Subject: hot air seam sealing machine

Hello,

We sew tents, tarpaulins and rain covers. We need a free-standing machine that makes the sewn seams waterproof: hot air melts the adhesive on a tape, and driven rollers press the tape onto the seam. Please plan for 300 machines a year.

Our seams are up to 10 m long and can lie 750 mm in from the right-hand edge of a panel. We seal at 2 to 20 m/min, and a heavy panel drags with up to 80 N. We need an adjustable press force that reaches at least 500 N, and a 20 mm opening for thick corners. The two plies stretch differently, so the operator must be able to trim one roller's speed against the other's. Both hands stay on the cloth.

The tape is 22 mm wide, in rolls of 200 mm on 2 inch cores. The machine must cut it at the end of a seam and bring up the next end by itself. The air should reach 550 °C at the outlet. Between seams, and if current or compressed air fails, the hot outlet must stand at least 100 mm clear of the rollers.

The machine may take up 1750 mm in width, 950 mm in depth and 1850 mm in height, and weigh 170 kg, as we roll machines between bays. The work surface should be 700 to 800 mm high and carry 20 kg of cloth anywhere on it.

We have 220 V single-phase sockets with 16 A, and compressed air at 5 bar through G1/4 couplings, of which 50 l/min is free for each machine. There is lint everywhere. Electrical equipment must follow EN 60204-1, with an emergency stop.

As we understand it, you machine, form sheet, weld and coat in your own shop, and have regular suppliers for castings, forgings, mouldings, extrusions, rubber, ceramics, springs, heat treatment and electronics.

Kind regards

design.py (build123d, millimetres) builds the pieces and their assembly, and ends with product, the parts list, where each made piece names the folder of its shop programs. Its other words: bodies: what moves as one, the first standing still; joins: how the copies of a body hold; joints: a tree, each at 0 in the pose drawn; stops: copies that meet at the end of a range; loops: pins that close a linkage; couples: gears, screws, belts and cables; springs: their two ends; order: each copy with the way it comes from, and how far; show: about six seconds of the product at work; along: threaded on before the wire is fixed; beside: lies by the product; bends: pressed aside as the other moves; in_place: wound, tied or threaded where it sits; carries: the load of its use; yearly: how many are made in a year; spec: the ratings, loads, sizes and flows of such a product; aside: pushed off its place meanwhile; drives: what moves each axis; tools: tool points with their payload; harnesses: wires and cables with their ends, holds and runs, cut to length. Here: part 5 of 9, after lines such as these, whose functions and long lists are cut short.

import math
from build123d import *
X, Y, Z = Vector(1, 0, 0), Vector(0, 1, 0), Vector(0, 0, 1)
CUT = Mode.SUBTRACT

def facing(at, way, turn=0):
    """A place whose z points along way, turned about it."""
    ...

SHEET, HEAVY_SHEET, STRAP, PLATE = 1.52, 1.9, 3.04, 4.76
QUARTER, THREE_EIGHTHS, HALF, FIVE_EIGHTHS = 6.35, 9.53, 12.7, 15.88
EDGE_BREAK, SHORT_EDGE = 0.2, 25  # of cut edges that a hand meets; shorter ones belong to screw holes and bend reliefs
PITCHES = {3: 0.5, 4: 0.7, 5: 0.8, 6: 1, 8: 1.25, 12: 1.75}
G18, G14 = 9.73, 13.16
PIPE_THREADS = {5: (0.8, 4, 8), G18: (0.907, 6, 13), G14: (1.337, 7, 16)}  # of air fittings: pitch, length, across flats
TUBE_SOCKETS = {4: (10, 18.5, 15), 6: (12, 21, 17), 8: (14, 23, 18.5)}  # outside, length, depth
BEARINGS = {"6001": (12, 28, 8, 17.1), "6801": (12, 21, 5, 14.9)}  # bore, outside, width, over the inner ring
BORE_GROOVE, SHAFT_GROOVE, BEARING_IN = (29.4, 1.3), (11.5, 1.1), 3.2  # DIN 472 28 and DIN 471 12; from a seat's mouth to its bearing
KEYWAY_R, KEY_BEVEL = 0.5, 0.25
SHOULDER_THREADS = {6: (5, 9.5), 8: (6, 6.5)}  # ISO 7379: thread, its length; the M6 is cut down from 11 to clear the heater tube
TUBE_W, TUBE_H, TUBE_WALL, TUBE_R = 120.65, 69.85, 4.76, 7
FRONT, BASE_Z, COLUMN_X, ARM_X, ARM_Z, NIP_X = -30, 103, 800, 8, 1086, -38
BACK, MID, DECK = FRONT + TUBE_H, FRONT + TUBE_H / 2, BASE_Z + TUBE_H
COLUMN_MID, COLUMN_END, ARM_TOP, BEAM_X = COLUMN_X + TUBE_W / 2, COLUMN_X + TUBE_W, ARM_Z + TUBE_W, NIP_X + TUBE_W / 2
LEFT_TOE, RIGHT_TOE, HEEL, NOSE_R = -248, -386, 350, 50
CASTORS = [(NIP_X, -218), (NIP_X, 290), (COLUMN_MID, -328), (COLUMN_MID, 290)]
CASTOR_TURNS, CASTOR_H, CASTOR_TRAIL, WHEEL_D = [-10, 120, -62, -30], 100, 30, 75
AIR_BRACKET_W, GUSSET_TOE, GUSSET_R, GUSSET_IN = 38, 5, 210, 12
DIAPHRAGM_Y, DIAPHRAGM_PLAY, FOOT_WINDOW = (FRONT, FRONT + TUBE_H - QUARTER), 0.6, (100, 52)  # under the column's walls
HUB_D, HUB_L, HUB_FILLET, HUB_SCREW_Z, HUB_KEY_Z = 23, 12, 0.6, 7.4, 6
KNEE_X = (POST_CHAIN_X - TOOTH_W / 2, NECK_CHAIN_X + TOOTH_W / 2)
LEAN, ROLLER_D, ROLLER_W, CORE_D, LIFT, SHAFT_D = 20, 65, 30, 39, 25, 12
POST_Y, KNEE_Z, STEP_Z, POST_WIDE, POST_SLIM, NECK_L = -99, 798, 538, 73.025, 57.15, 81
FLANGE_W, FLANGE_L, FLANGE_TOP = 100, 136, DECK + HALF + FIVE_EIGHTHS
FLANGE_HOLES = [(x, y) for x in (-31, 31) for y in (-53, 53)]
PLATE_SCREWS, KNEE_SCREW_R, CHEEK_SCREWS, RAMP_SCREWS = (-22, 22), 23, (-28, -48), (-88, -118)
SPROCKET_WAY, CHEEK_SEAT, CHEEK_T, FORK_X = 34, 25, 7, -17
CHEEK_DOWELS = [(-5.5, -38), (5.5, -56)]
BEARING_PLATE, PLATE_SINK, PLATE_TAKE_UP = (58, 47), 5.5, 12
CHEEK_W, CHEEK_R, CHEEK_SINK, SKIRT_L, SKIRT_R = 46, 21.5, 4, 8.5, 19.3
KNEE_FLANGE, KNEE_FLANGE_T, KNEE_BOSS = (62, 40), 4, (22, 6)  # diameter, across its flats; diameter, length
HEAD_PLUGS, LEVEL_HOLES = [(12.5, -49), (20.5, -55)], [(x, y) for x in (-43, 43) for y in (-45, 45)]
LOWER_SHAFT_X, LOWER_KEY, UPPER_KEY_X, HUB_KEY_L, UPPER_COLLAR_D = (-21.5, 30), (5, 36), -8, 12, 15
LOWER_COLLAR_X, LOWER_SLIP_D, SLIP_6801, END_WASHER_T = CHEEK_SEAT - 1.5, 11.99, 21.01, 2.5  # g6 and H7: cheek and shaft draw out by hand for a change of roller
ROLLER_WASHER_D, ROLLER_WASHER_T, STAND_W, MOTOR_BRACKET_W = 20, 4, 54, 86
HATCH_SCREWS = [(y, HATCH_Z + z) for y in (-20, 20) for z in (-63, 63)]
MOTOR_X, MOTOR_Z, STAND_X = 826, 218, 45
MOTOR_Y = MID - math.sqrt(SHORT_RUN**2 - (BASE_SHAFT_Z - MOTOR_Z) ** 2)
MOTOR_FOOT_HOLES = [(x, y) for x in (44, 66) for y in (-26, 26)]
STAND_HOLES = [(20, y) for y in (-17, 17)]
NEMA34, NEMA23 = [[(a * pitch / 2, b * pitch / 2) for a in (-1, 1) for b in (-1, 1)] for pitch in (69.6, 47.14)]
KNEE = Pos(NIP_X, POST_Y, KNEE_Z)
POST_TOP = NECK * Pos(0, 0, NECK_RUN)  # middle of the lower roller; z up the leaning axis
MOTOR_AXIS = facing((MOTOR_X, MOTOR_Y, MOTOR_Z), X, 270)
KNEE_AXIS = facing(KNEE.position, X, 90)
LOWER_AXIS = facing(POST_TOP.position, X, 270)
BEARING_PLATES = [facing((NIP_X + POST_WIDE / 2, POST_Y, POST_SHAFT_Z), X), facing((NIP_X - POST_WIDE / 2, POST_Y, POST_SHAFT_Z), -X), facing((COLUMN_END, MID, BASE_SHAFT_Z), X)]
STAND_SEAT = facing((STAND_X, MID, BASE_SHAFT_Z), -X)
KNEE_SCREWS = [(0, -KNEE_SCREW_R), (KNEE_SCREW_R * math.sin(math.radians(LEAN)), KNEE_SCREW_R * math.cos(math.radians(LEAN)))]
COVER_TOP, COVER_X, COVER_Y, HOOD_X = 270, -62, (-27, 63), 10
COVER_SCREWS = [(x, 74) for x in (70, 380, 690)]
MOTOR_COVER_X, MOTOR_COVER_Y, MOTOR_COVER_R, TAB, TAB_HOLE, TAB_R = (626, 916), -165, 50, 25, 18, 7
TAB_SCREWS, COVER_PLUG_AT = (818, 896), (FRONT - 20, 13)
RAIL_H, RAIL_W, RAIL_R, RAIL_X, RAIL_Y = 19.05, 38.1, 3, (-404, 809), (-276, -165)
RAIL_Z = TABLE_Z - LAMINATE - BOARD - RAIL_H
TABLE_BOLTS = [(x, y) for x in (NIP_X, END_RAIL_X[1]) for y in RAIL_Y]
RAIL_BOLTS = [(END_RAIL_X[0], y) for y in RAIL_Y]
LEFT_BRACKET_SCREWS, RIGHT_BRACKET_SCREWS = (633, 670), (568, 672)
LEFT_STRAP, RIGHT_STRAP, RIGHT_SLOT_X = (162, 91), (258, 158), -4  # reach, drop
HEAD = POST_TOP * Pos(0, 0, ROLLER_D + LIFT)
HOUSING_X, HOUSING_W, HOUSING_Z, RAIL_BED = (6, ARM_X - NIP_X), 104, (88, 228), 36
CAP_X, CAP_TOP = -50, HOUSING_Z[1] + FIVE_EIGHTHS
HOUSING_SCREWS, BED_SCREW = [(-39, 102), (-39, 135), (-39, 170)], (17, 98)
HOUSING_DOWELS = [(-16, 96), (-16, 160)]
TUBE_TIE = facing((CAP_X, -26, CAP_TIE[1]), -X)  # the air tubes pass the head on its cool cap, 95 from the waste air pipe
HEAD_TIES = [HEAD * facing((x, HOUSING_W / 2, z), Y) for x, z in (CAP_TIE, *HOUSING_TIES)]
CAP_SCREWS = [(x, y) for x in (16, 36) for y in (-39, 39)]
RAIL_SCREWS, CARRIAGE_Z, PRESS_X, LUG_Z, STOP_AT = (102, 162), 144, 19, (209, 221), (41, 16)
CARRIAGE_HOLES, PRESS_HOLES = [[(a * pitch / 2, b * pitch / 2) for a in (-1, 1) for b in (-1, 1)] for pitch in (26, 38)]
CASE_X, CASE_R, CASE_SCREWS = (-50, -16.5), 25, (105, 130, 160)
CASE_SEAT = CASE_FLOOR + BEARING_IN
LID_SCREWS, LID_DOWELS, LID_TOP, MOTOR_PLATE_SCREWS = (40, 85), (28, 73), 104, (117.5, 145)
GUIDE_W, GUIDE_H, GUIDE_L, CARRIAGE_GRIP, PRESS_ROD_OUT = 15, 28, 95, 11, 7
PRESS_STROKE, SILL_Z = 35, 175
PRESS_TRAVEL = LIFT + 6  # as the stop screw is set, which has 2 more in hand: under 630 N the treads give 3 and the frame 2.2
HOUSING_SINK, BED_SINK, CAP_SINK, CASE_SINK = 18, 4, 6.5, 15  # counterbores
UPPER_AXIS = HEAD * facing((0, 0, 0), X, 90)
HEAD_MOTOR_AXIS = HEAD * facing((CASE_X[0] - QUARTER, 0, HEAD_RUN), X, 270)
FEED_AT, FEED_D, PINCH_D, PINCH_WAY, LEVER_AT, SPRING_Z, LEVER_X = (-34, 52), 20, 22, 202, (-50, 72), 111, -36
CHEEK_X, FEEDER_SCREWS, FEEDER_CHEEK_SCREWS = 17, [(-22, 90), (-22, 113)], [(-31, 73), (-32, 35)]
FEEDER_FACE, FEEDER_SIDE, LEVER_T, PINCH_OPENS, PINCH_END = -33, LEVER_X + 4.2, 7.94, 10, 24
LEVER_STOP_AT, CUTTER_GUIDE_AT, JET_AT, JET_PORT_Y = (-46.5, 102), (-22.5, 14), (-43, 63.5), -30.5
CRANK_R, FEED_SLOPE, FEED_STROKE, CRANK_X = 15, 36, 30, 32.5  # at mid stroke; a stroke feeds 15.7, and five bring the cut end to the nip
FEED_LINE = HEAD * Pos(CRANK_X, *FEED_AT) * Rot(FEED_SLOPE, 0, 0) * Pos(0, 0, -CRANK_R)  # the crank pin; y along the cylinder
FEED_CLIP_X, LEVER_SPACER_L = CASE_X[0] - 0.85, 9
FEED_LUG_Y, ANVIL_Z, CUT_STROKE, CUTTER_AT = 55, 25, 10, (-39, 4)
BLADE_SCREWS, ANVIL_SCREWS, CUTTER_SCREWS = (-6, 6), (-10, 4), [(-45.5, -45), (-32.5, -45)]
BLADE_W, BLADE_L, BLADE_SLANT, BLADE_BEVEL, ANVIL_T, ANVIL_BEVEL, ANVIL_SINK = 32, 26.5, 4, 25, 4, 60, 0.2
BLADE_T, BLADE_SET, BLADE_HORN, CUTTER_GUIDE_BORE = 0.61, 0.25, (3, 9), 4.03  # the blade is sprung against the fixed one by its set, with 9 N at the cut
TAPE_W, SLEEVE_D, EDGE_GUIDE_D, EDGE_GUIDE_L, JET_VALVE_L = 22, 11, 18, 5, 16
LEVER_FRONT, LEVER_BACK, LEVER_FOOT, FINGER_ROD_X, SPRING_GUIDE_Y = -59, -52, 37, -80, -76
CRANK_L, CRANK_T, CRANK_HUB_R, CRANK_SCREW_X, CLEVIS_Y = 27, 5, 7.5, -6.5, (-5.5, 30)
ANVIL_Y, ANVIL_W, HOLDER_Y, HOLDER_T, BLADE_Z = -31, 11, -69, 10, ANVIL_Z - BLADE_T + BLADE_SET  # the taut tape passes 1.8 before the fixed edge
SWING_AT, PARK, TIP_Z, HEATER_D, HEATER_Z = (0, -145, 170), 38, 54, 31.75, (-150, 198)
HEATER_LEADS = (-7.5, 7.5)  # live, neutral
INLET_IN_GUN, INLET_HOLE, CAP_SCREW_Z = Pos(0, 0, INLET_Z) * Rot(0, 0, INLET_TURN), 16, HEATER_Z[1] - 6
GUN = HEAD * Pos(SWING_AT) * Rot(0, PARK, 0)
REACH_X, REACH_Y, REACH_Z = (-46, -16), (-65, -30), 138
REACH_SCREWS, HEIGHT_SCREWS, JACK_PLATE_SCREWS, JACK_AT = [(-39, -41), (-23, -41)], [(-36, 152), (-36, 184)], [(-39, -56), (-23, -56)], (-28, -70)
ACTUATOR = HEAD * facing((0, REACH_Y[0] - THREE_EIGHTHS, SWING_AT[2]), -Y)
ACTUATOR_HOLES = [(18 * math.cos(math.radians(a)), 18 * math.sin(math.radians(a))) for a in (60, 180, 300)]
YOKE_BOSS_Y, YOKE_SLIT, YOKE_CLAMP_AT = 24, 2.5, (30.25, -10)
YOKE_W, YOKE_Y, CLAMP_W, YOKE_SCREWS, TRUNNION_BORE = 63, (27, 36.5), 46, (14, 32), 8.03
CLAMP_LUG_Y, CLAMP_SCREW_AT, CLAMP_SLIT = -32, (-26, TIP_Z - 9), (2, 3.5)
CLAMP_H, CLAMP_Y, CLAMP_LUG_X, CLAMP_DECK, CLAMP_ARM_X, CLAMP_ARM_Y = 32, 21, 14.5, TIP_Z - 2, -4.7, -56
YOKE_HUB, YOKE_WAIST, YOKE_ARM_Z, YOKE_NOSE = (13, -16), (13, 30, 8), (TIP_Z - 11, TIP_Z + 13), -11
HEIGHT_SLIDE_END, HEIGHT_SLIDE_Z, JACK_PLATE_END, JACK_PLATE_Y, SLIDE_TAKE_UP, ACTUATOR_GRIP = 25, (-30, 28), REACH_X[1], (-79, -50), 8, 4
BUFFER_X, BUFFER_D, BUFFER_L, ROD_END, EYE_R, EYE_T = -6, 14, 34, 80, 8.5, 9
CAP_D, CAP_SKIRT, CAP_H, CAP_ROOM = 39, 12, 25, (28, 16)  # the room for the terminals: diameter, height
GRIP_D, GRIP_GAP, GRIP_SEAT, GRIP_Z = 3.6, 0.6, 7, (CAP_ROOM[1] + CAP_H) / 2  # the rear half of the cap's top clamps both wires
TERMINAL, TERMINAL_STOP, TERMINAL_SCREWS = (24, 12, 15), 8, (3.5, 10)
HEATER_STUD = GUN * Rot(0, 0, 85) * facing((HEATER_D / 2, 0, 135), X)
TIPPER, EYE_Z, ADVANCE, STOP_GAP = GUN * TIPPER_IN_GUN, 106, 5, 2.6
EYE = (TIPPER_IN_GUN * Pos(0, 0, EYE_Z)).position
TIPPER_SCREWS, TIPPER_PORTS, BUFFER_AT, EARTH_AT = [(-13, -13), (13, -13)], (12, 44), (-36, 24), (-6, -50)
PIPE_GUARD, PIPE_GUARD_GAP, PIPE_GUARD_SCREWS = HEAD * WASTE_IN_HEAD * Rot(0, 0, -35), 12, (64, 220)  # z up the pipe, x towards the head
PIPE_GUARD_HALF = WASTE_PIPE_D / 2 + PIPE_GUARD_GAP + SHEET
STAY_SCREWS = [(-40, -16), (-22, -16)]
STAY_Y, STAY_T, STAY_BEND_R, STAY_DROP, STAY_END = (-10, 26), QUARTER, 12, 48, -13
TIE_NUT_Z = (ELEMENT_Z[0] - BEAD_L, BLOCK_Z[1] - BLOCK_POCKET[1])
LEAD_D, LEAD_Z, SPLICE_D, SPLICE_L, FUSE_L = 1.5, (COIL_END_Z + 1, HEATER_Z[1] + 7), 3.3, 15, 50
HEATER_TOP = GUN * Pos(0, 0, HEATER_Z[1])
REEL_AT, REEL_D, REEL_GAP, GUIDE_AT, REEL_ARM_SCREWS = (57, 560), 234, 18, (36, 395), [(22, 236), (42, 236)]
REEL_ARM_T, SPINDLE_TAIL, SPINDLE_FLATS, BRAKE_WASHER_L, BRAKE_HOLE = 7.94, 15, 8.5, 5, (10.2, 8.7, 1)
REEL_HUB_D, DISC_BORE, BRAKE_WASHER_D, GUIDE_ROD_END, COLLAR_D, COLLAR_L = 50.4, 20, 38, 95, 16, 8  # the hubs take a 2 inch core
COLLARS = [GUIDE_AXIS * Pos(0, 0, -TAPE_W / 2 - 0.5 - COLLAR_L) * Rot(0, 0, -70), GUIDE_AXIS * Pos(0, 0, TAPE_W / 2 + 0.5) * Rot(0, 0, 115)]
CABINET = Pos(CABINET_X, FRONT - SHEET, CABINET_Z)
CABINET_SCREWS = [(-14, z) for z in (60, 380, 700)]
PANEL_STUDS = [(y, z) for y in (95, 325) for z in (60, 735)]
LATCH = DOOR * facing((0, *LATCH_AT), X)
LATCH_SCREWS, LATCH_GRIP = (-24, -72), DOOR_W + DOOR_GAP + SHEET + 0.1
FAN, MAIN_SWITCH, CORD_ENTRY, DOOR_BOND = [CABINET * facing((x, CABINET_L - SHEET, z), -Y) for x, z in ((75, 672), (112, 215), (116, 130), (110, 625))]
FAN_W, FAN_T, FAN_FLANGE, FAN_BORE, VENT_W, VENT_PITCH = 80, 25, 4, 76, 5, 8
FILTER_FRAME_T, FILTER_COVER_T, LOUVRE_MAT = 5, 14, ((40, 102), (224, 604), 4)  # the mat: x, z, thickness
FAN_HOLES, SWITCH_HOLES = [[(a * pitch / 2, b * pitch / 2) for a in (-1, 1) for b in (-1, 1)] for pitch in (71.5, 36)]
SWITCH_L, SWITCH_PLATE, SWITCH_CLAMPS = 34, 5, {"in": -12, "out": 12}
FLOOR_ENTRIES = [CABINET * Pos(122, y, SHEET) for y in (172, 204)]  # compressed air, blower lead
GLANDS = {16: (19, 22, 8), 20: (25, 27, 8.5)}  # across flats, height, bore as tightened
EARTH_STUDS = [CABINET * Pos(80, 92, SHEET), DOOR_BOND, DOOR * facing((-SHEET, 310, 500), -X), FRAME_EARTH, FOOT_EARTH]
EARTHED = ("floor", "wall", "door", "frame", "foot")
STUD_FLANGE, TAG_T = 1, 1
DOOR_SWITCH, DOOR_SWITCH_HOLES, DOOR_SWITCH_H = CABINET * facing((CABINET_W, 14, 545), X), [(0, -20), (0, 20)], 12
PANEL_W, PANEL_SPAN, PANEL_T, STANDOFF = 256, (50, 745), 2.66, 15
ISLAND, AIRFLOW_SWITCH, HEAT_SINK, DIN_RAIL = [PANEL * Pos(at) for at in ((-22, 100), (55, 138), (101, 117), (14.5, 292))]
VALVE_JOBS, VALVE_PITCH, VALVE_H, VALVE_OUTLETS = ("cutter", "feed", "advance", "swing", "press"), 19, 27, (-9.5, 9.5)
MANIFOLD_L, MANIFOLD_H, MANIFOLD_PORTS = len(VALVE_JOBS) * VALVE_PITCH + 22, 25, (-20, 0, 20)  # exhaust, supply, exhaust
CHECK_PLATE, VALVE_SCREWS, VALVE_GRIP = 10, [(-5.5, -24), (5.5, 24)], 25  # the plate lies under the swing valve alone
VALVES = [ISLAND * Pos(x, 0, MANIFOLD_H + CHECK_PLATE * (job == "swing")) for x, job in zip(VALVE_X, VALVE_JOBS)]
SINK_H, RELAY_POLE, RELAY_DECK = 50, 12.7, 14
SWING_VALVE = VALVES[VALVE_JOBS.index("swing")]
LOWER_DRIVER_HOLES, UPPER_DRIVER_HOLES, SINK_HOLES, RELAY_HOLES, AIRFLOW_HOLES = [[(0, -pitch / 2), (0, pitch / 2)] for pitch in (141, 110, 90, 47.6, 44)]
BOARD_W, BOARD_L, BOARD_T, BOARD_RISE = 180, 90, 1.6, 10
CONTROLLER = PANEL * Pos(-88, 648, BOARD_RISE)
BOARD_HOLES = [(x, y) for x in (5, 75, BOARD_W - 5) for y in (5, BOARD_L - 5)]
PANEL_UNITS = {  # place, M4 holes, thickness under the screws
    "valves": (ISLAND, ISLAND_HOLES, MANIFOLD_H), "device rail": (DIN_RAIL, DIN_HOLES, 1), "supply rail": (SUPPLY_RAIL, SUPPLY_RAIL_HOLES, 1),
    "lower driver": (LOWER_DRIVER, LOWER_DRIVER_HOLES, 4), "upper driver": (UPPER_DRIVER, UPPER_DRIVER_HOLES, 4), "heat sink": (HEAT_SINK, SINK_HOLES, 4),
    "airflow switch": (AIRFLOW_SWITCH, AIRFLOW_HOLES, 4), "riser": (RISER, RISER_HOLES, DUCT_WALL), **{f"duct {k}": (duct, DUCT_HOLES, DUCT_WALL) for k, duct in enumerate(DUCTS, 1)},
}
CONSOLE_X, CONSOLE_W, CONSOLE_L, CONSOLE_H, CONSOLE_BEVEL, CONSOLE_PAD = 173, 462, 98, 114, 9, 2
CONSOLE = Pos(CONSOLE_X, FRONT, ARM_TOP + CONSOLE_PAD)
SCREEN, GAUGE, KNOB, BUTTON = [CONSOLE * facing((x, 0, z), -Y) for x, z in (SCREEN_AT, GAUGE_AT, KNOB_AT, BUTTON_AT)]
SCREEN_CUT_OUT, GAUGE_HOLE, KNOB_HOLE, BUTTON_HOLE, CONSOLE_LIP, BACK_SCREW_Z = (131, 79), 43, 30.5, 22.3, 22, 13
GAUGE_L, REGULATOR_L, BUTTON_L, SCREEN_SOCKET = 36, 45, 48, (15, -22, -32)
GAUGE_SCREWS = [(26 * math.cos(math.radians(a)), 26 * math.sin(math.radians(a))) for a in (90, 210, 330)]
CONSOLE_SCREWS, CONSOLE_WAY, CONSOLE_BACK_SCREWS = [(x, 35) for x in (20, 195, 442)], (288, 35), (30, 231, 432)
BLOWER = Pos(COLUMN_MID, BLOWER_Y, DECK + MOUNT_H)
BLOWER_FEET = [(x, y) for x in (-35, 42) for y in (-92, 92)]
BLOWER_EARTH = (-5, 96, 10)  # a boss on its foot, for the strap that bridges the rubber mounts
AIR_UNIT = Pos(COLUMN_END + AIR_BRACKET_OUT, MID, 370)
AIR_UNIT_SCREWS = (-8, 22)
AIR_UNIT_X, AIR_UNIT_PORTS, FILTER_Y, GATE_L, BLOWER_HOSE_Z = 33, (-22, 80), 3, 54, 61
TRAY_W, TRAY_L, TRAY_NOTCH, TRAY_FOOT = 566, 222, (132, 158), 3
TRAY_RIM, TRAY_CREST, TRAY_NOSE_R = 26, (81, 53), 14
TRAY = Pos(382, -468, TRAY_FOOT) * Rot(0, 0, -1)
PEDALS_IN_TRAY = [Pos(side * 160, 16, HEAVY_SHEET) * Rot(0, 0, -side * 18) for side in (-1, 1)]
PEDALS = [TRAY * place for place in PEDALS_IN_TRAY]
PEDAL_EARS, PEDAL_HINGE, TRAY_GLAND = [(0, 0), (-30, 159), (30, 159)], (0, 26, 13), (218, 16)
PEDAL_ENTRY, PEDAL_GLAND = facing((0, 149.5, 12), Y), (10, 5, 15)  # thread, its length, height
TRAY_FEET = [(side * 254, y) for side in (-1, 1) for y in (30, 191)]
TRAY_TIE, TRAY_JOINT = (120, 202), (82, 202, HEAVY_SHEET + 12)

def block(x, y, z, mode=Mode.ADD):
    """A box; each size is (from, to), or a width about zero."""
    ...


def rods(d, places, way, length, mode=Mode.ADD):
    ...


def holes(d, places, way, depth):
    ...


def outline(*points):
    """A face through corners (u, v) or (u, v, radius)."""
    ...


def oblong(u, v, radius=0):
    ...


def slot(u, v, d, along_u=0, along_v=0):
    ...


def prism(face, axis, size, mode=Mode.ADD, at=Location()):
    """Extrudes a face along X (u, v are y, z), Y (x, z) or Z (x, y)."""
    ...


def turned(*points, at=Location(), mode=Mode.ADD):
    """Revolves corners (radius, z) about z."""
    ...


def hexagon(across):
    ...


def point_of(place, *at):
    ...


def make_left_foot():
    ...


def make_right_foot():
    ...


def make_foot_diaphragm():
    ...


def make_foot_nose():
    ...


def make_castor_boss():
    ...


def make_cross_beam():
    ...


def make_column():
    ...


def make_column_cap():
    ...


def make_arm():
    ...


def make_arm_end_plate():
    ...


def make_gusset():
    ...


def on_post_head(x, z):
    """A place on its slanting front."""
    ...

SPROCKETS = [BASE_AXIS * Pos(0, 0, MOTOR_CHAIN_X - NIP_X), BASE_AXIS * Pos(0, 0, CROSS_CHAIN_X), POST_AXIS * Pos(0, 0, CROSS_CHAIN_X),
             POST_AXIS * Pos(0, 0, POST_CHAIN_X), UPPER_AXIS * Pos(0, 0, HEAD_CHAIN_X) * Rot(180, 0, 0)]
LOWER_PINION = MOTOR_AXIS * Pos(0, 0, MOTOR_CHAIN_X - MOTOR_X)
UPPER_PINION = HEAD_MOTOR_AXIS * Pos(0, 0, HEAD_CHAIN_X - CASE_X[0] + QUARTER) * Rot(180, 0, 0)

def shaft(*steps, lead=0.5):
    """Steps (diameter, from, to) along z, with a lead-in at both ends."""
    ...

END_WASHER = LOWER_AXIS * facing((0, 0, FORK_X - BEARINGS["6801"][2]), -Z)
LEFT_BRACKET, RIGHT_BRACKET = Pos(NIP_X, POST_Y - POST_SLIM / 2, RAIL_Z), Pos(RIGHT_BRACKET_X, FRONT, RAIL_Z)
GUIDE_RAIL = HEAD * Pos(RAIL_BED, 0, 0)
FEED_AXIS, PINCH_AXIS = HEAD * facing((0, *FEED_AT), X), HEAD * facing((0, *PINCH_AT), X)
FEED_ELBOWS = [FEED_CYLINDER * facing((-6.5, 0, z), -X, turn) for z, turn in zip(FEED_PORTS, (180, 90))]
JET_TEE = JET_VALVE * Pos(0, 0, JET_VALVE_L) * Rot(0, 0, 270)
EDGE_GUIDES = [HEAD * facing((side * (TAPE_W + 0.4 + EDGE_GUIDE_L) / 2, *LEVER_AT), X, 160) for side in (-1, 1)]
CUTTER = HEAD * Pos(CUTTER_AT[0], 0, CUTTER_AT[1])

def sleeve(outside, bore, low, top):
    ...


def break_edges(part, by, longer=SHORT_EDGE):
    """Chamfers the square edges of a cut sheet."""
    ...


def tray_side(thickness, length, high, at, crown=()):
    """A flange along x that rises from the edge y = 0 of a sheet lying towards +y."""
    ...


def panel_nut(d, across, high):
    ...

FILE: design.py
# ---------------------------------------------------------------- Pedals

def make_pedal_tray(edge_break=EDGE_BREAK):
    t, half, side = HEAVY_SHEET, TRAY_W / 2 - HEAVY_SHEET - 0.15, TRAY_L / 2 - HEAVY_SHEET - 0.15
    with BuildPart() as piece:
        block(TRAY_W - 4 * t, (0, TRAY_L - 2 * t), (0, t))
        prism(oblong(TRAY_NOTCH[0], (-20, TRAY_NOTCH[1]), 6), Z, (0, t), CUT)
        tray_side(t, TRAY_W, 0, Pos(0, TRAY_L, 0) * Rot(0, 0, 180), [(half, TRAY_RIM), TRAY_CREST, (-TRAY_CREST[0], TRAY_CREST[1]), (-half, TRAY_RIM)])
        for way in (-1, 1):
            tray_side(t, TRAY_L, 0, Pos(way * TRAY_W / 2, TRAY_L / 2, 0) * Rot(0, 0, way * 90), [(end * side, TRAY_RIM, TRAY_NOSE_R * (end != way)) for end in (1, -1)])
        holes(4, [point_of(place, ear) for place in PEDALS_IN_TRAY for ear in PEDAL_EARS], -Z, t)
        holes(4, [TRAY_TIE], Z, t)
        holes(4.8, [(x, y, 0) for x, y in TRAY_FEET], Z, t)
        holes(12.3, [(way * TRAY_GLAND[0], TRAY_L, TRAY_GLAND[1]) for way in (-1, 1)], -Y, t)  # the cable may come in at either side
        break_edges(piece.part, edge_break)
    return piece.part


def make_tray_foot():
    with BuildPart() as piece:
        turned((0, -TRAY_FOOT), (7, -TRAY_FOOT, 1), (7, 0), (2.4, 0), (2.4, HEAVY_SHEET), (3, HEAVY_SHEET), (1.8, 4.5), (0, 4.5))
    return piece.part


def make_tray_gland():
    with BuildPart() as piece:
        turned((0, -8), (6, -8), (6, 5.5), (8.4, 5.5), (8.3, 17), (6, 22), (0, 22))
        prism(hexagon(15), Z, (0, 3.5))
        holes(6.5, [(0, 0, -8)], Z, 30)
    return piece.part


def pedal_outline(grow):
    return outline((-29 - grow, 8 - grow, 13 + grow), (29 + grow, 8 - grow, 13 + grow), (41 + grow, 95, 200),
                   (41 + grow, 153 + grow, 15 + grow), (-41 - grow, 153 + grow, 15 + grow), (-41 - grow, 95, 200))


def make_pedal_base():
    with BuildPart() as piece:
        prism(pedal_outline(2.5), Z, (0, 5))
        prism(pedal_outline(-3.5), Z, (0, 21))
        for x, y in PEDAL_EARS:
            prism(slot(x, y - 10 if y else 10, 20, along_v=20), Z, (0, 4))
        holes(4.5, PEDAL_EARS, Z, 4)
        holes(9, [(x, y, 4) for x, y in PEDAL_EARS], Z, 1)
        holes(5, [(-40, *PEDAL_HINGE[1:])], X, 80)
        holes(PEDAL_GLAND[0], [PEDAL_ENTRY.position], -Y, PEDAL_GLAND[1] + 2)
    return piece.part


def make_pedal_pin():
    with BuildPart() as piece:
        shaft((7, -34.5, -32.3), (5, -32.3, 32.3), (7, 32.3, 34.5), lead=1)
        for z in ((-35, -33.5), (33.5, 35)):
            block(8, 1, z, CUT)
    return piece.part


def make_pedal_gland():
    d, length, high = PEDAL_GLAND
    with BuildPart() as piece:
        turned((0, -length), (d / 2, -length), (d / 2, high, 2), (0, high))
        for z in ((0, 2.5), (4, high - 4)):
            prism(hexagon(d + 2), Z, z)
        holes(5.5, [(0, 0, high)], -Z, high + length)
    return piece.part


def make_pedal_treadle():
    tread = Pos(0, 55, 40) * Rot(8, 0, 0)
    toe = Pos(0, 55, 40) * Rot(13, 0, 0)
    with BuildPart() as piece:
        prism(pedal_outline(0), Z, (7, 60))
        for slope in (tread, toe):
            prism(oblong(100, 300), Z, (0, 50), CUT, slope)
        fillet([edge for edge in piece.edges() if min(v.Z for v in edge.vertices()) > 20 and abs(edge.center().Y - 55) + abs(edge.center().X) > 1], 3)
        prism(outline((20, 0), (160, 0), (160, 16), (20, 7)), X, 100, CUT)
        prism(pedal_outline(-2.5), Z, (0, 24), CUT)
        add(Solid.extrude(pedal_outline(-2.5), Z * 33) & Solid.make_box(100, 130, 33, Plane((-50, 38, 0))), mode=CUT)
        holes(5.1, [(-40, *PEDAL_HINGE[1:])], X, 80)
        prism(oblong(16, 40, 5), Z, (-2, 6), CUT, PEDAL_ENTRY)  # clears the gland when it is trodden down
        with Locations(*[tread * Pos(x + 6 * (row % 2), 9 + 9.5 * row, 0) * Rot(0, 0, 45) for row in range(9) for x in range(-24, 25 - 6 * (row % 2), 12)]):
            Box(6.5, 6.5, 1.4)
        with Locations(*[toe * Pos(x, y, 0) for x in range(-18, 19, 6) for y in range(-36, -5, 7)]):
            Box(2.5, 2.5, 1.2)
    return piece.part


# ---------------------------------------------------------------- Standard parts

NUTS = {3: (5.5, 2.4), 4: (7, 3.2), 5: (8, 4.7), 6: (10, 5.2)}  # across flats, height


def shank(d, length):
    lead = 0.75 * PITCHES[d]
    return (0, -length), (d / 2 - lead, -length), (d / 2, lead - length), (d / 2, 0)


def make_cap_screw(d, length):
    head, key = {3: (5.5, 2.5), 4: (7, 3), 5: (8.5, 4), 6: (10, 5), 8: (13, 6)}[d]
    with BuildPart() as piece:
        turned(*shank(d, length), (head / 2, 0), (head / 2, 0.9 * d), (head / 2 - 0.08 * d, d), (0, d))
        prism(hexagon(key), Z, (0.45 * d, d), CUT)
    return piece.part


def make_pan_screw(d, length):
    head, high = {3: (5.6, 2.4), 4: (8, 3.1), 5: (9.5, 3.7)}[d]
    with BuildPart() as piece:
        turned(*shank(d, length), (head / 2, 0), (head / 2, 0.45 * high), (0.3 * head, high), (0, high))
        for x, y in ((d, d / 5), (d / 5, d)):
            block(x, y, (0.4 * high, high), CUT)
    return piece.part


def make_countersunk_screw(d, length):
    with BuildPart() as piece:
        turned(*shank(d, length)[:-1], (d / 2, -0.62 * d), (1.12 * d, 0), (0, 0))
        prism(hexagon(2 * d / 3), Z, (-0.4 * d, 0), CUT)
    return piece.part


def make_set_screw(d, length):
    with BuildPart() as piece:
        turned(*shank(d, length), (0, 0))
        prism(hexagon(d / 2), Z, (-0.45 * d, 0), CUT)
    return piece.part


def make_shoulder_screw(d, length):
    thread_d, thread_l = SHOULDER_THREADS[d]
    with BuildPart() as piece:
        turned((0, -length - thread_l), (thread_d / 2, -length - thread_l), (thread_d / 2, -length), (d / 2, -length), (d / 2, 0), (0.82 * d, 0), (0.82 * d, 0.7 * d, 0.6), (0, 0.7 * d))
        prism(hexagon(d / 2), Z, (0.3 * d, d), CUT)
    return piece.part


def make_thumb_screw(d, length):
    with BuildPart() as piece:
        turned(*shank(d, length), (5.5, 0), (5.5, 14, 1), (0, 14))
    return piece.part


def make_nut(d):
    with BuildPart() as piece:
        panel_nut(d, *NUTS[d])
    return piece.part


def make_thin_nut(d):
    with BuildPart() as piece:
        panel_nut(d, NUTS[d][0], d / 2)
    return piece.part


def make_lock_nut(d):
    across, high = NUTS[d]
    with BuildPart() as piece:
        panel_nut(d, across, high)
        turned((d / 2, high), (0.47 * across, high), (0.4 * across, high + 0.3 * d), (d / 2, high + 0.3 * d))
    return piece.part


def make_washer(d):
    with BuildPart() as piece:
        turned((d / 2 + 0.2, 0), (d, 0), (d, 1.6), (d / 2 + 0.2, 1.6))
    return piece.part


def make_shim_ring():
    with BuildPart() as piece:
        sleeve(18, SHAFT_D + 0.1, 0, 1)
    return piece.part


def make_key(length):
    with BuildPart() as piece:
        prism(slot(0, 0, 4, along_v=length - 4), X, (3.5, 7.5))
        chamfer(piece.edges().group_by(Axis.X)[-1], KEY_BEVEL)
    return piece.part


def make_dowel(d, length):
    with BuildPart() as piece:
        shaft((d, 0, length))
    return piece.part


def make_hex_screw(d, length):
    with BuildPart() as piece:
        turned(*shank(d, length), (0, 0))
        prism(hexagon(NUTS[d][0]), Z, (0, 0.7 * d))
    return piece.part


def make_bore_circlip():
    outside = BORE_GROOVE[0] / 2
    with BuildPart() as piece:
        with BuildSketch():
            Circle(outside + 2)
            with Locations((0, -0.6)):
                Circle(outside - 2.3, mode=CUT)
            with Locations((0, -outside)):
                Rectangle(14, 10.6)
                Rectangle(5.4, 12, mode=CUT)
            Circle(outside, mode=Mode.INTERSECT)
            with Locations((-4.7, -11.4), (4.7, -11.4)):
                Circle(1, mode=CUT)
        extrude(amount=1.2)
    return piece.part


def make_shaft_circlip():
    inside = SHAFT_GROOVE[0] / 2
    with BuildPart() as piece:
        with BuildSketch():
            with Locations((0, 0.4)):
                Circle(inside + 1.4)
            with Locations((0, -inside)):
                RectangleRounded(8, 6, 1.5)
                Rectangle(1.6, 8, mode=CUT)
            Circle(inside, mode=CUT)
            with Locations((-2.4, -7), (2.4, -7)):
                Circle(0.85, mode=CUT)
        extrude(amount=1)
    return piece.part


def make_wood_insert():
    with BuildPart() as piece:
        turned((3, 0), (3, -13), (4.2, -13), (5, -12), (5, 0))
    return piece.part


def make_gland(d):
    across, high, bore = GLANDS[d]
    with BuildPart() as piece:
        turned((0, -8), (d / 2, -8), (d / 2, 7), (across / 2, 7), (across / 2, high, 4), (0, high))
        prism(hexagon(across), Z, (0, 5))
        holes(bore, [(0, 0, high)], -Z, 8)
        holes(d - 5, [(0, 0, -8)], Z, high)
    return piece.part


def make_gland_lock_nut(d):
    with BuildPart() as piece:
        panel_nut(d, d + 6, 5)
    return piece.part


def make_weld_stud():
    with BuildPart() as piece:
        turned((0, 0), (3.25, 0), (3.25, STUD_FLANGE), (2.5, STUD_FLANGE), (2.5, 12), (0, 12))
    return piece.part


def tube_socket(tube, at):
    """A push-in socket with its release collar."""
    outside, length, depth = TUBE_SOCKETS[tube]
    turned((0, 0), (outside / 2, 0), (outside / 2, length - 2.2), (tube / 2 + 1, length - 2.2), (tube / 2 + 1, length - 1.1), (tube / 2 + 2, length - 1.1), (tube / 2 + 2, length), (0, length), at=at)
    turned((0, 0), (0.3 * tube, 0), (0.3 * tube, length - depth), (tube / 2, length - depth), (tube / 2, length), (0, length), at=at, mode=CUT)


def threaded_stub(d):
    _, length, across = PIPE_THREADS[d]
    rods(d, [(0, 0, 0)], -Z, length)
    prism(hexagon(across), Z, (0, 4))


def make_tube_fitting(d, tube):
    with BuildPart() as piece:
        threaded_stub(d)
        tube_socket(tube, Location())
        holes(0.6 * tube, [(0, 0, 5)], -Z, 15)
    return piece.part


def elbow_socket(tube):
    return facing((0, 0, 7 + TUBE_SOCKETS[tube][0] / 2), X)


def make_tube_elbow(d, tube):
    radius, socket = TUBE_SOCKETS[tube][0] / 2 + 0.25, elbow_socket(tube)
    with BuildPart() as piece:
        threaded_stub(d)
        turned((0, 4), (radius, 4), (radius, socket.position.Z + radius, 2), (0, socket.position.Z + radius))
        tube_socket(tube, socket)
        holes(0.62 * tube, [socket.position + Z * 0.4 * tube], -Z, 30)
    return piece.part


def make_tube_tee():
    """A push-in tee on an M5 stub."""
    with BuildPart() as piece:
        add(make_tube_elbow(5, 4))
        tube_socket(4, Rot(0, 0, 180) * elbow_socket(4))
        holes(2.6, [(0, 0, 13.7)], -Z, 30)
    return piece.part


def make_silencer():
    with BuildPart() as piece:
        threaded_stub(G14)
        turned((0, 4), (7, 4), (5, 18, 1), (0, 18))
        holes(7, [(0, 0, 14)], -Z, 25)
    return piece.part


def make_inner_ring(size):
    bore, _, wide, land = BEARINGS[size]
    with BuildPart() as piece:
        turned((bore / 2, 0), (land / 2, 0), (land / 2, wide), (bore / 2, wide))
    return piece.part


def make_outer_ring(size):
    _, outside, wide, land = BEARINGS[size]
    with BuildPart() as piece:
        turned((land / 2 + 0.05, 0), (outside / 2, 0, 0.3), (outside / 2, wide, 0.3), (land / 2 + 0.05, wide))
    return piece.part


def row(frame, way, *points):
    return [frame * facing(at, way) for at in points]


def raised(places, by):
    return [place * Pos(0, 0, by) for place in places]


WORLD = Location()
FLANGE_SEATS = row(Pos(NIP_X, POST_Y, FLANGE_TOP), Z, *FLANGE_HOLES)
BRACKET_SEATS = row(LEFT_BRACKET, -Y, *[(0, -PLATE, z - RAIL_Z) for z in LEFT_BRACKET_SCREWS]) + row(RIGHT_BRACKET, -Y, *[(RIGHT_SLOT_X, -PLATE, z - RAIL_Z) for z in RIGHT_BRACKET_SCREWS])
HUBS = dict(zip(("motor end", "cross end", "post outer", "post inner", "upper roller"), SPROCKETS))
BEARING_PLACES = {
    "post right": ("6001", BEARING_PLATES[0] * Pos(0, 0, BEARING_IN)), "post left": ("6001", BEARING_PLATES[1] * Pos(0, 0, BEARING_IN)),
    "column": ("6001", BEARING_PLATES[2] * Pos(0, 0, BEARING_IN)), "stand": ("6001", STAND_SEAT * Pos(0, 0, BEARING_IN)),
    "roller arm": ("6001", UPPER_AXIS * Pos(0, 0, CASE_SEAT)), "arm lid": ("6801", UPPER_AXIS * Pos(0, 0, CASE_X[0] - 5)),
    "post head": ("6801", LOWER_AXIS * Pos(0, 0, FORK_X - 5)), "cheek": ("6801", LOWER_AXIS * Pos(0, 0, CHEEK_SEAT)),
    "knee left": ("6801", KNEE_AXIS * Pos(0, 0, KNEE_X[0])), "knee right": ("6801", KNEE_AXIS * Pos(0, 0, KNEE_X[1] - 5)),
}

# What each group of standard parts fastens: the part, and its places.
# Set screws, rod ends, and the screws of rollers, feeder, cutter and swing unit go in with medium thread locker.
FASTENINGS = {
    "post": ("Cap screw M8x30", raised(FLANGE_SEATS, 1.6)),
    "post washers": ("Washer M8", FLANGE_SEATS),
    **{f"bearing plate {k}": ("Cap screw M5x12", row(place, Z, *[(x, 0, HALF - PLATE_SINK) for x in PLATE_SCREWS])) for k, place in enumerate(BEARING_PLATES, 1)},
    "stand": ("Cap screw M6x20", row(Pos(STAND_X, MID, DECK + HALF), Z, *STAND_HOLES)),
    **{f"{name} bore clip": ("Bore circlip 28", raised([BEARING_PLACES[name][1]], -1.2)) for name in ("post right", "post left", "column", "stand", "roller arm")},
    "roller shim": ("Shim ring 12", raised([BEARING_PLACES["roller arm"][1]], BEARINGS["6001"][2])),
    **{f"{name} shaft clip": ("Shaft circlip 12", raised([BEARING_PLACES[seat][1]], at)) for name, seat, at in (("post end", "post left", 8), ("post left", "post left", -1), ("stand", "stand", 8))},
    "cheek dowels": ("Dowel 3x10", row(POST_TOP, X, *[(CHEEK_SEAT - 6.5, y, z) for y, z in CHEEK_DOWELS])),
    "housing dowels": ("Dowel 5x16", row(HEAD, -X, *[(HOUSING_X[1] + 8, y, z) for y, z in HOUSING_DOWELS])),
    "lid dowels": ("Dowel 4x12", row(HEAD, -X, *[(CASE_X[0] + 7, 0, z) for z in LID_DOWELS])),
    "lever stop": ("Dowel 4x20", row(HEAD, -Y, (LEVER_X, LEVER_STOP_AT[0] + 20, LEVER_STOP_AT[1]))),
    "cutter guide": ("Dowel 4x35", row(HEAD, Y, (CUTTER_GUIDE_AT[0], -71, CUTTER_GUIDE_AT[1]))),
    "motor plate": ("Cap screw M4x16", row(HEAD, -X, *[(CASE_X[0] - QUARTER, 0, z) for z in MOTOR_PLATE_SCREWS])),
    "pinch collar": ("Set screw M3x3", row(PINCH_AXIS, -X, (-6.015, 0, PINCH_END - 4))),
    "edge guides": ("Set screw M3x4", [place * facing((SLEEVE_D / 2 + 4, 0, 0), X) for place in EDGE_GUIDES]),
    "head ties": ("Pan screw M4x8", raised(HEAD_TIES, 2)),
    "tube tie": ("Pan screw M4x8", raised([HEAD * TUBE_TIE], 2)),
    "tray tie": ("Pan screw M4x5", [TRAY * Pos(*TRAY_TIE, HEAVY_SHEET + 2)]),
    "motor bracket": ("Cap screw M6x12", row(Pos(MOTOR_X, MOTOR_Y, DECK + QUARTER), Z, *MOTOR_FOOT_HOLES)),
    "lower motor": ("Cap screw M6x16", row(MOTOR_AXIS, -Z, *[(x, y, -9) for x, y in NEMA34])),
    "lower pinion": ("Set screw M4x4", row(LOWER_PINION, -X, (-11, 0, HUB_SCREW_Z))),
    "upper pinion": ("Set screw M4x8", row(UPPER_PINION, -X, (-11.5, 0, HUB_SCREW_Z))),
    **{f"{name} hub": ("Set screw M4x4", row(place, -X, (-10, 0, HUB_SCREW_Z))) for name, place in HUBS.items()},
    **{f"{name} key": ("Key 4x4x12", raised([place], HUB_KEY_Z)) for name, place in HUBS.items()},
    "upper core key": ("Key 4x4x12", raised([UPPER_AXIS], UPPER_KEY_X)),
    "lower core key": ("Key 4x4x36", raised([LOWER_AXIS], LOWER_KEY[0])),
    "lower shaft end": ("Cap screw M4x10", raised([END_WASHER], END_WASHER_T)),
    "knee stud": ("Cap screw M4x8", row(facing(KNEE.position, X), -Z, *[(x, y, -POST_SLIM / 2 - KNEE_FLANGE_T) for x, y in KNEE_SCREWS])),
    "post hatch": ("Pan screw M3x5", row(KNEE, X, *[(POST_SLIM / 2 + SHEET, y, z) for y, z in HATCH_SCREWS])),
    "knee end": ("Shaft circlip 12", raised([KNEE_AXIS], KNEE_X[1])),
    "cheek": ("Cap screw M5x10", row(POST_TOP, X, *[(CHEEK_SEAT + CHEEK_T - CHEEK_SINK, 0, z) for z in CHEEK_SCREWS])),
    "post head": ("Cap screw M5x12", row(POST_TOP, Y, (0, POST_SLIM / 2, RAMP_SCREWS[0]))),
    "post head plugs": ("Pan screw M4x5", [POST_TOP * on_post_head(*at) for at in HEAD_PLUGS]),
    "ramp top": ("Cap screw M5x16", row(POST_TOP, -Y, (0, -POST_SLIM / 2 - PLATE, RAMP_SCREWS[0]))),
    "ramp foot": ("Cap screw M5x10", row(POST_TOP, -Y, (0, -POST_SLIM / 2 - PLATE, RAMP_SCREWS[1]))),
    "shaft cover": ("Pan screw M4x8", row(Pos(0, 0, DECK + SHEET), Z, *COVER_SCREWS)),
    "motor cover top": ("Pan screw M4x8", row(WORLD, -Y, *[(x, FRONT - SHEET, COVER_TOP + TAB_HOLE) for x in TAB_SCREWS])),
    "motor cover foot": ("Pan screw M4x8", row(WORLD, Z, *[(x, MOTOR_COVER_Y - TAB_HOLE, DECK + SHEET) for x in TAB_SCREWS])),
    "table brackets": ("Cap screw M6x16", raised(BRACKET_SEATS, 1.6)),
    "bracket washers": ("Washer M6", BRACKET_SEATS),
    "table inserts": ("Wood insert", row(Pos(0, 0, RAIL_Z + RAIL_H), -Z, *TABLE_BOLTS, *RAIL_BOLTS)),
    "table": ("Countersunk screw M6x35", row(Pos(0, 0, RAIL_Z - PLATE), -Z, *TABLE_BOLTS)),
    "table rails": ("Countersunk screw M6x30", row(Pos(0, 0, RAIL_Z), -Z, *RAIL_BOLTS)),
    "housing": ("Cap screw M6x30", row(HEAD, -X, *[(HOUSING_X[0] + HOUSING_SINK, y, z) for y, z in HOUSING_SCREWS])),
    "housing bed": ("Cap screw M6x12", row(HEAD, -X, (RAIL_BED + BED_SINK, *BED_SCREW))),
    "guide rail": ("Cap screw M4x16", row(GUIDE_RAIL, -X, *[(-9.7, 0, z) for z in RAIL_SCREWS])),
    "carriage": ("Cap screw M4x16", row(GUIDE_RAIL, -X, *[(-GUIDE_H - CARRIAGE_GRIP, y, CARRIAGE_Z + z) for y, z in CARRIAGE_HOLES])),
    "nip stop": ("Set screw M6x20", row(HEAD, Z, (*STOP_AT, SILL_Z + PRESS_TRAVEL + 20))),
    "nip stop nut": ("Nut M6", row(HEAD, Z, (*STOP_AT, LUG_Z[1]))),
    "cap": ("Cap screw M6x20", row(HEAD, Z, *[(x, y, CAP_TOP - CAP_SINK) for x, y in CAP_SCREWS])),
    "press cylinder": ("Cap screw M6x20", row(HEAD, -Z, *[(PRESS_X + x, y, HOUSING_Z[1] + CAP_SINK) for x, y in PRESS_HOLES])),
    "roller arm": ("Cap screw M6x30", row(HEAD, -X, *[(CASE_X[0] + CASE_SINK, 0, z) for z in CASE_SCREWS])),
    "arm lid": ("Cap screw M4x16", row(HEAD, -X, *[(CASE_X[0] - QUARTER, 0, z) for z in LID_SCREWS])),
    "upper motor": ("Cap screw M4x10", row(HEAD_MOTOR_AXIS, -Z, *[(x, y, -5) for x, y in NEMA23])),
    "upper roller": ("Cap screw M6x16", raised([UPPER_AXIS], ROLLER_W / 2 + 0.5 + ROLLER_WASHER_T)),
    "feeder": ("Cap screw M4x16", row(HEAD, -Y, *[(x, FEEDER_FACE, z) for x, z in FEEDER_SCREWS])),
    "feeder cheek": ("Cap screw M4x10", row(HEAD, X, *[(CHEEK_X + PLATE, y, z) for y, z in FEEDER_CHEEK_SCREWS])),
    "feed crank": ("Set screw M3x4", row(FEED_LINE, -Y, (CRANK_SCREW_X, -6.5, CRANK_R))),
    "lever pivot": ("Cap screw M6x80", row(HEAD, X, (CHEEK_X + PLATE + LEVER_SPACER_L, *LEVER_AT))),
    "lever nut": ("Lock nut M6", row(HEAD, -X, (LEVER_X - 4.2, *LEVER_AT))),
    "spring nut": ("Lock nut M5", row(HEAD, -Y, (LEVER_X, LEVER_FRONT - 1.5, SPRING_Z))),
    "fixed blade": ("Countersunk screw M3x10", row(HEAD, -Z, *[(x, ANVIL_Y, ANVIL_Z + ANVIL_SINK) for x in ANVIL_SCREWS])),
    "moving blade": ("Cap screw M3x8", row(HEAD, Z, *[(x, HOLDER_Y, BLADE_Z + BLADE_T) for x in BLADE_SCREWS])),
    "blade holder": ("Cap screw M3x16", row(CUTTER, -Y, (0, HOLDER_Y - HOLDER_T / 2, 0))),
    "cutter": ("Cap screw M3x25", row(HEAD, -Z, *[(x, y, CUTTER_AT[1] - 10) for x, y in CUTTER_SCREWS])),
    "reach slide": ("Cap screw M6x30", row(HEAD, Z, *[(x, y, CAP_TOP) for x, y in REACH_SCREWS])),
    "height slide": ("Cap screw M6x20", row(HEAD, -Y, *[(x, REACH_Y[0] - THREE_EIGHTHS, z) for x, z in HEIGHT_SCREWS])),
    "jack plate": ("Cap screw M4x12", row(HEAD, -Z, *[(x, y, REACH_Z - QUARTER) for x, y in JACK_PLATE_SCREWS])),
    "jack": ("Cap screw M4x12", row(HEAD, -Z, (*JACK_AT, SWING_AT[2] - 42))),
    "actuator": ("Cap screw M5x12", row(ACTUATOR, -Z, *[(x, y, -ACTUATOR_GRIP) for x, y in ACTUATOR_HOLES])),
    "yoke": ("Cap screw M5x25", row(GUN, X, (YOKE_HUB[0], *YOKE_CLAMP_AT))),
    "left trunnion": ("Shoulder screw 8", row(GUN, -X, (-CLAMP_W / 2 - 10, 0, TIP_Z))),
    "right trunnion": ("Shoulder screw 8", row(GUN, X, (CLAMP_W / 2 + 10, 0, TIP_Z))),
    "rod eye": ("Shoulder screw 6", row(GUN, X, (CLAMP_ARM_X + 10, EYE.Y, EYE.Z))),
    "heater clamp": ("Cap screw M5x25", row(GUN, X, (CLAMP_LUG_X, *CLAMP_SCREW_AT))),
    "heater earth": ("Cap screw M4x16", row(GUN, Z, (*EARTH_AT, TIP_Z + 6))),
    "earth nut": ("Nut M4", row(GUN, Z, (*EARTH_AT, CLAMP_DECK + TAG_T))),
    "nozzle stop": ("Thumb screw", row(GUN, Z, (BUFFER_X, BUFFER_AT[0], BUFFER_AT[1] + BUFFER_D / 2 + STOP_GAP + 22))),
    "nozzle stop nut": ("Thin nut M5", row(GUN, Z, (BUFFER_X, BUFFER_AT[0], CLAMP_DECK))),
    "element foot": ("Nut M3", row(GUN, -Z, (0, 0, TIE_NUT_Z[0]))),
    "element head": ("Nut M3", row(GUN, Z, (0, 0, TIE_NUT_Z[1]))),
    "element lock nut": ("Nut M3", row(GUN, Z, (0, 0, TIE_NUT_Z[1] + 2.4))),

    "element terminals": ("Set screw M3x4", row(HEATER_TOP, -Y, *[(x, -LEAD_D / 2 - 4, TERMINAL_SCREWS[0]) for x in HEATER_LEADS])),
    "heater cap front": ("Pan screw M3x10", row(GUN, -Y, (0, 0.5 - CAP_D / 2, CAP_SCREW_Z))),
    "heater cap rear": ("Pan screw M3x10", row(GUN, Y, (0, CAP_D / 2 - 0.5, CAP_SCREW_Z))),
    "cord clamp": ("Cap screw M3x16", row(HEATER_TOP, Y, (0, GRIP_SEAT, GRIP_Z))),
    "heater stud nut": ("Nut M5", raised([HEATER_STUD], STUD_FLANGE + 2 * TAG_T)),
    "advance bracket": ("Cap screw M4x12", row(GUN, -X, *[(-YOKE_W / 2 - PLATE, sum(YOKE_Y) / 2, z) for z in YOKE_SCREWS])),
    "advance stop": ("Cap screw M5x12", row(GUN, -X, (-YOKE_W / 2 - PLATE, *BUFFER_AT))),
    "advance cylinder": ("Cap screw M5x16", row(TIPPER, -Z, *[(x, y, -PLATE - SHEET) for x, y in TIPPER_SCREWS])),
    "waste pipe": ("Cap screw M5x16", row(HEAD, Z, *[(x, y, CAP_TOP + STAY_T) for x, y in STAY_SCREWS])),
    "pipe guard": ("Pan screw M3x6", row(PIPE_GUARD, -X, *[(-PIPE_GUARD_HALF, 0, z) for z in PIPE_GUARD_SCREWS])),
    "reel arm": ("Cap screw M5x16", row(HEAD, -X, *[(CAP_X - REEL_ARM_T, y, z) for y, z in REEL_ARM_SCREWS])),
    "reel spindle": ("Nut M6", row(HEAD, -X, (CAP_X - REEL_ARM_T, *REEL_AT))),
    **{f"collar {k}": ("Cap screw M4x12", row(place, X, (QUARTER / 2 + 12, 0, COLLAR_L / 2))) for k, place in enumerate(COLLARS, 1)},
    "cabinet": ("Cap screw M6x12", row(CABINET, Y, *[(x, TUBE_H + 2 * SHEET, z) for x, z in CABINET_SCREWS])),
    "standoffs": ("Pan screw M5x8", row(CABINET, -X, *[(0, y, z) for y, z in PANEL_STUDS])),
    "mounting plate": ("Pan screw M5x8", row(CABINET, X, *[(SHEET + STANDOFF + PANEL_T, y, z) for y, z in PANEL_STUDS])),
    **{name: ("Cap screw M4x30" if grip > 4 else "Pan screw M4x8" if grip > 2 else "Pan screw M4x6", raised(row(unit, Z, *pattern), grip)) for name, (unit, pattern, grip) in PANEL_UNITS.items()},
    "board standoffs": ("Board standoff", raised(row(CONTROLLER, Z, *BOARD_HOLES), -BOARD_RISE)),
    "board": ("Pan screw M3x6", raised(row(CONTROLLER, Z, *BOARD_HOLES), BOARD_T)),
    "fan": ("Cap screw M4x35", raised(row(FAN, -Z, *FAN_HOLES), SHEET + FILTER_FRAME_T)),
    "fan nuts": ("Nut M4", raised(row(FAN, Z, *FAN_HOLES), FAN_T)),
    "main switch": ("Cap screw M4x12", raised(row(MAIN_SWITCH, -Z, *SWITCH_HOLES), SHEET + SWITCH_PLATE)),
    "door switch": ("Pan screw M3x5", raised(row(DOOR_SWITCH, Z, *DOOR_SWITCH_HOLES), 3)),
    **{f"{name} stud": ("Weld stud", [place]) for name, place in zip(EARTHED, EARTH_STUDS)},
    **{f"{name} stud nut": ("Nut M5", raised([place], STUD_FLANGE + TAG_T)) for name, place in zip(EARTHED, EARTH_STUDS)},
    "cord gland": ("Gland M20", row(CORD_ENTRY, -Z, (0, 0, -SHEET))),
    "cord gland nut": ("Gland nut M20", [CORD_ENTRY]),
    "floor gland": ("Gland M16", row(FLOOR_ENTRIES[1], -Z, (0, 0, -SHEET))),
    "floor gland nuts": ("Gland nut M16", FLOOR_ENTRIES),
    **{f"{job} valve": (f"Valve fitting {6 if job == 'press' else 4}", [valve * Pos(0, y, VALVE_H) for y in VALVE_OUTLETS]) for job, valve in zip(VALVE_JOBS, VALVES)},
    "valve screws": ("Cap screw M3x30", [valve * Pos(x, y, VALVE_GRIP) for valve in VALVES if valve is not SWING_VALVE for x, y in VALVE_SCREWS]),
    "swing valve screws": ("Cap screw M3x40", [SWING_VALVE * Pos(x, y, VALVE_GRIP) for x, y in VALVE_SCREWS]),
    "silencers": ("Silencer", [ISLAND * facing((-MANIFOLD_L / 2, y, MANIFOLD_H / 2), -X, 90) for y in MANIFOLD_PORTS[::2]]),
    "manifold inlet": ("Tube elbow 8", [ISLAND * facing((-MANIFOLD_L / 2, 0, MANIFOLD_H / 2), -X, 255)]),
    "air unit outlet": ("Tube elbow 8", [AIR_UNIT * facing((AIR_UNIT_X, AIR_UNIT_PORTS[1], 0), Y, 80)]),
    "regulator inlet": ("Tube elbow 6", [KNOB * facing((21, 0, -28), X, 255)]),
    "regulator outlet": ("Tube elbow 6", [KNOB * facing((-21, 0, -28), -X, 175)]),
    "gauge line": ("Tube elbow 4", [KNOB * facing((0, 0, -REGULATOR_L), -Z, 180), GAUGE * facing((0, 0, -GAUGE_L), -Z)]),
    "feed elbows": ("Tube elbow 4", FEED_ELBOWS),
    "jet tee": ("Tube tee", [JET_TEE]),
    "heater relay": ("Pan screw M4x8", raised(row(HEAT_SINK, Z, *RELAY_HOLES), SINK_H + 3)),
    "latch": ("Pan screw M4x6", row(LATCH, -Z, *[(0, y, -SHEET) for y in LATCH_SCREWS])),
    "latch cam": ("Cap screw M5x10", row(LATCH, -Z, (0, 0, -LATCH_GRIP - STRAP))),
    "console": ("Cap screw M5x10", row(CONSOLE, Z, *[(x, y, SHEET) for x, y in CONSOLE_SCREWS])),
    "console back": ("Pan screw M3x6", row(CONSOLE, Y, *[(x, CONSOLE_L, BACK_SCREW_Z) for x in CONSOLE_BACK_SCREWS])),
    "gauge": ("Pan screw M3x6", row(GAUGE, Z, *[(x, y, 1.5) for x, y in GAUGE_SCREWS])),
    "blower": ("Cap screw M8x12", row(BLOWER, Z, *[(x, y, 4) for x, y in BLOWER_FEET])),
    "blower earth": ("Pan screw M5x8", [BLOWER * Pos(BLOWER_EARTH) * Pos(0, 0, TAG_T)]),
    "air unit": ("Hex screw M5x12", row(AIR_UNIT, -X, *[(-STRAP, 0, z) for z in AIR_UNIT_SCREWS])),
    "pedals": ("Pan screw M4x8", [place * Pos(*ear, 4) for place in PEDALS for ear in PEDAL_EARS]),
    **{f"{name} {ring}": (f"Bearing {size} {ring}", [place]) for name, (size, place) in BEARING_PLACES.items() for ring in ("inner ring", "outer ring")},
}


def places_of(part):
    return [place for name, places in FASTENINGS.values() if name == part for place in places]


def fixings(*groups):
    """The copies of the standard parts in these groups."""
    count, names = {}, {}
    for group, (part, places) in FASTENINGS.items():
        first = count.get(part, 0)
        count[part] = first + len(places)
        names[group] = [f"{part}-{first + k + 1}" for k in range(len(places))]
    return [name for group in groups for name in names[group]]


def placed(piece, places):
    return [place * piece for place in places]


if __name__ == "__main__":
    assembly = Compound(children=[
        Pos(NIP_X, 0, BASE_Z) * make_left_foot(),  # Left foot-1
        Pos(COLUMN_MID, 0, BASE_Z) * make_right_foot(),  # Right foot-1
        *placed(make_foot_diaphragm(), [Pos(COLUMN_MID, y, BASE_Z + TUBE_WALL) for y in DIAPHRAGM_Y]),  # Foot diaphragm
        *placed(make_foot_nose(), [Pos(x, y, BASE_Z) * Rot(0, 0, turn) for x, toe in ((NIP_X, LEFT_TOE), (COLUMN_MID, RIGHT_TOE)) for y, turn in ((toe, 0), (HEEL, 180))]),  # Foot nose
        *placed(make_castor_boss(), [Pos(x, y, CASTOR_H) for x, y in CASTORS]),  # Castor boss
        Pos(BEAM_X, 0, BASE_Z) * make_cross_beam(),  # Cross beam-1
        Pos(COLUMN_MID, MID, DECK) * make_column(),  # Column-1
        Pos(COLUMN_MID, MID, ARM_TOP - STRAP) * make_column_cap(),  # Column cap-1
        Pos(0, FRONT, ARM_Z) * make_arm(),  # Arm-1
        Pos(ARM_X, FRONT, ARM_Z) * make_arm_end_plate(),  # Arm end plate-1
        Pos(COLUMN_X, FRONT + GUSSET_IN, ARM_Z) * make_gusset(),  # Gusset-1
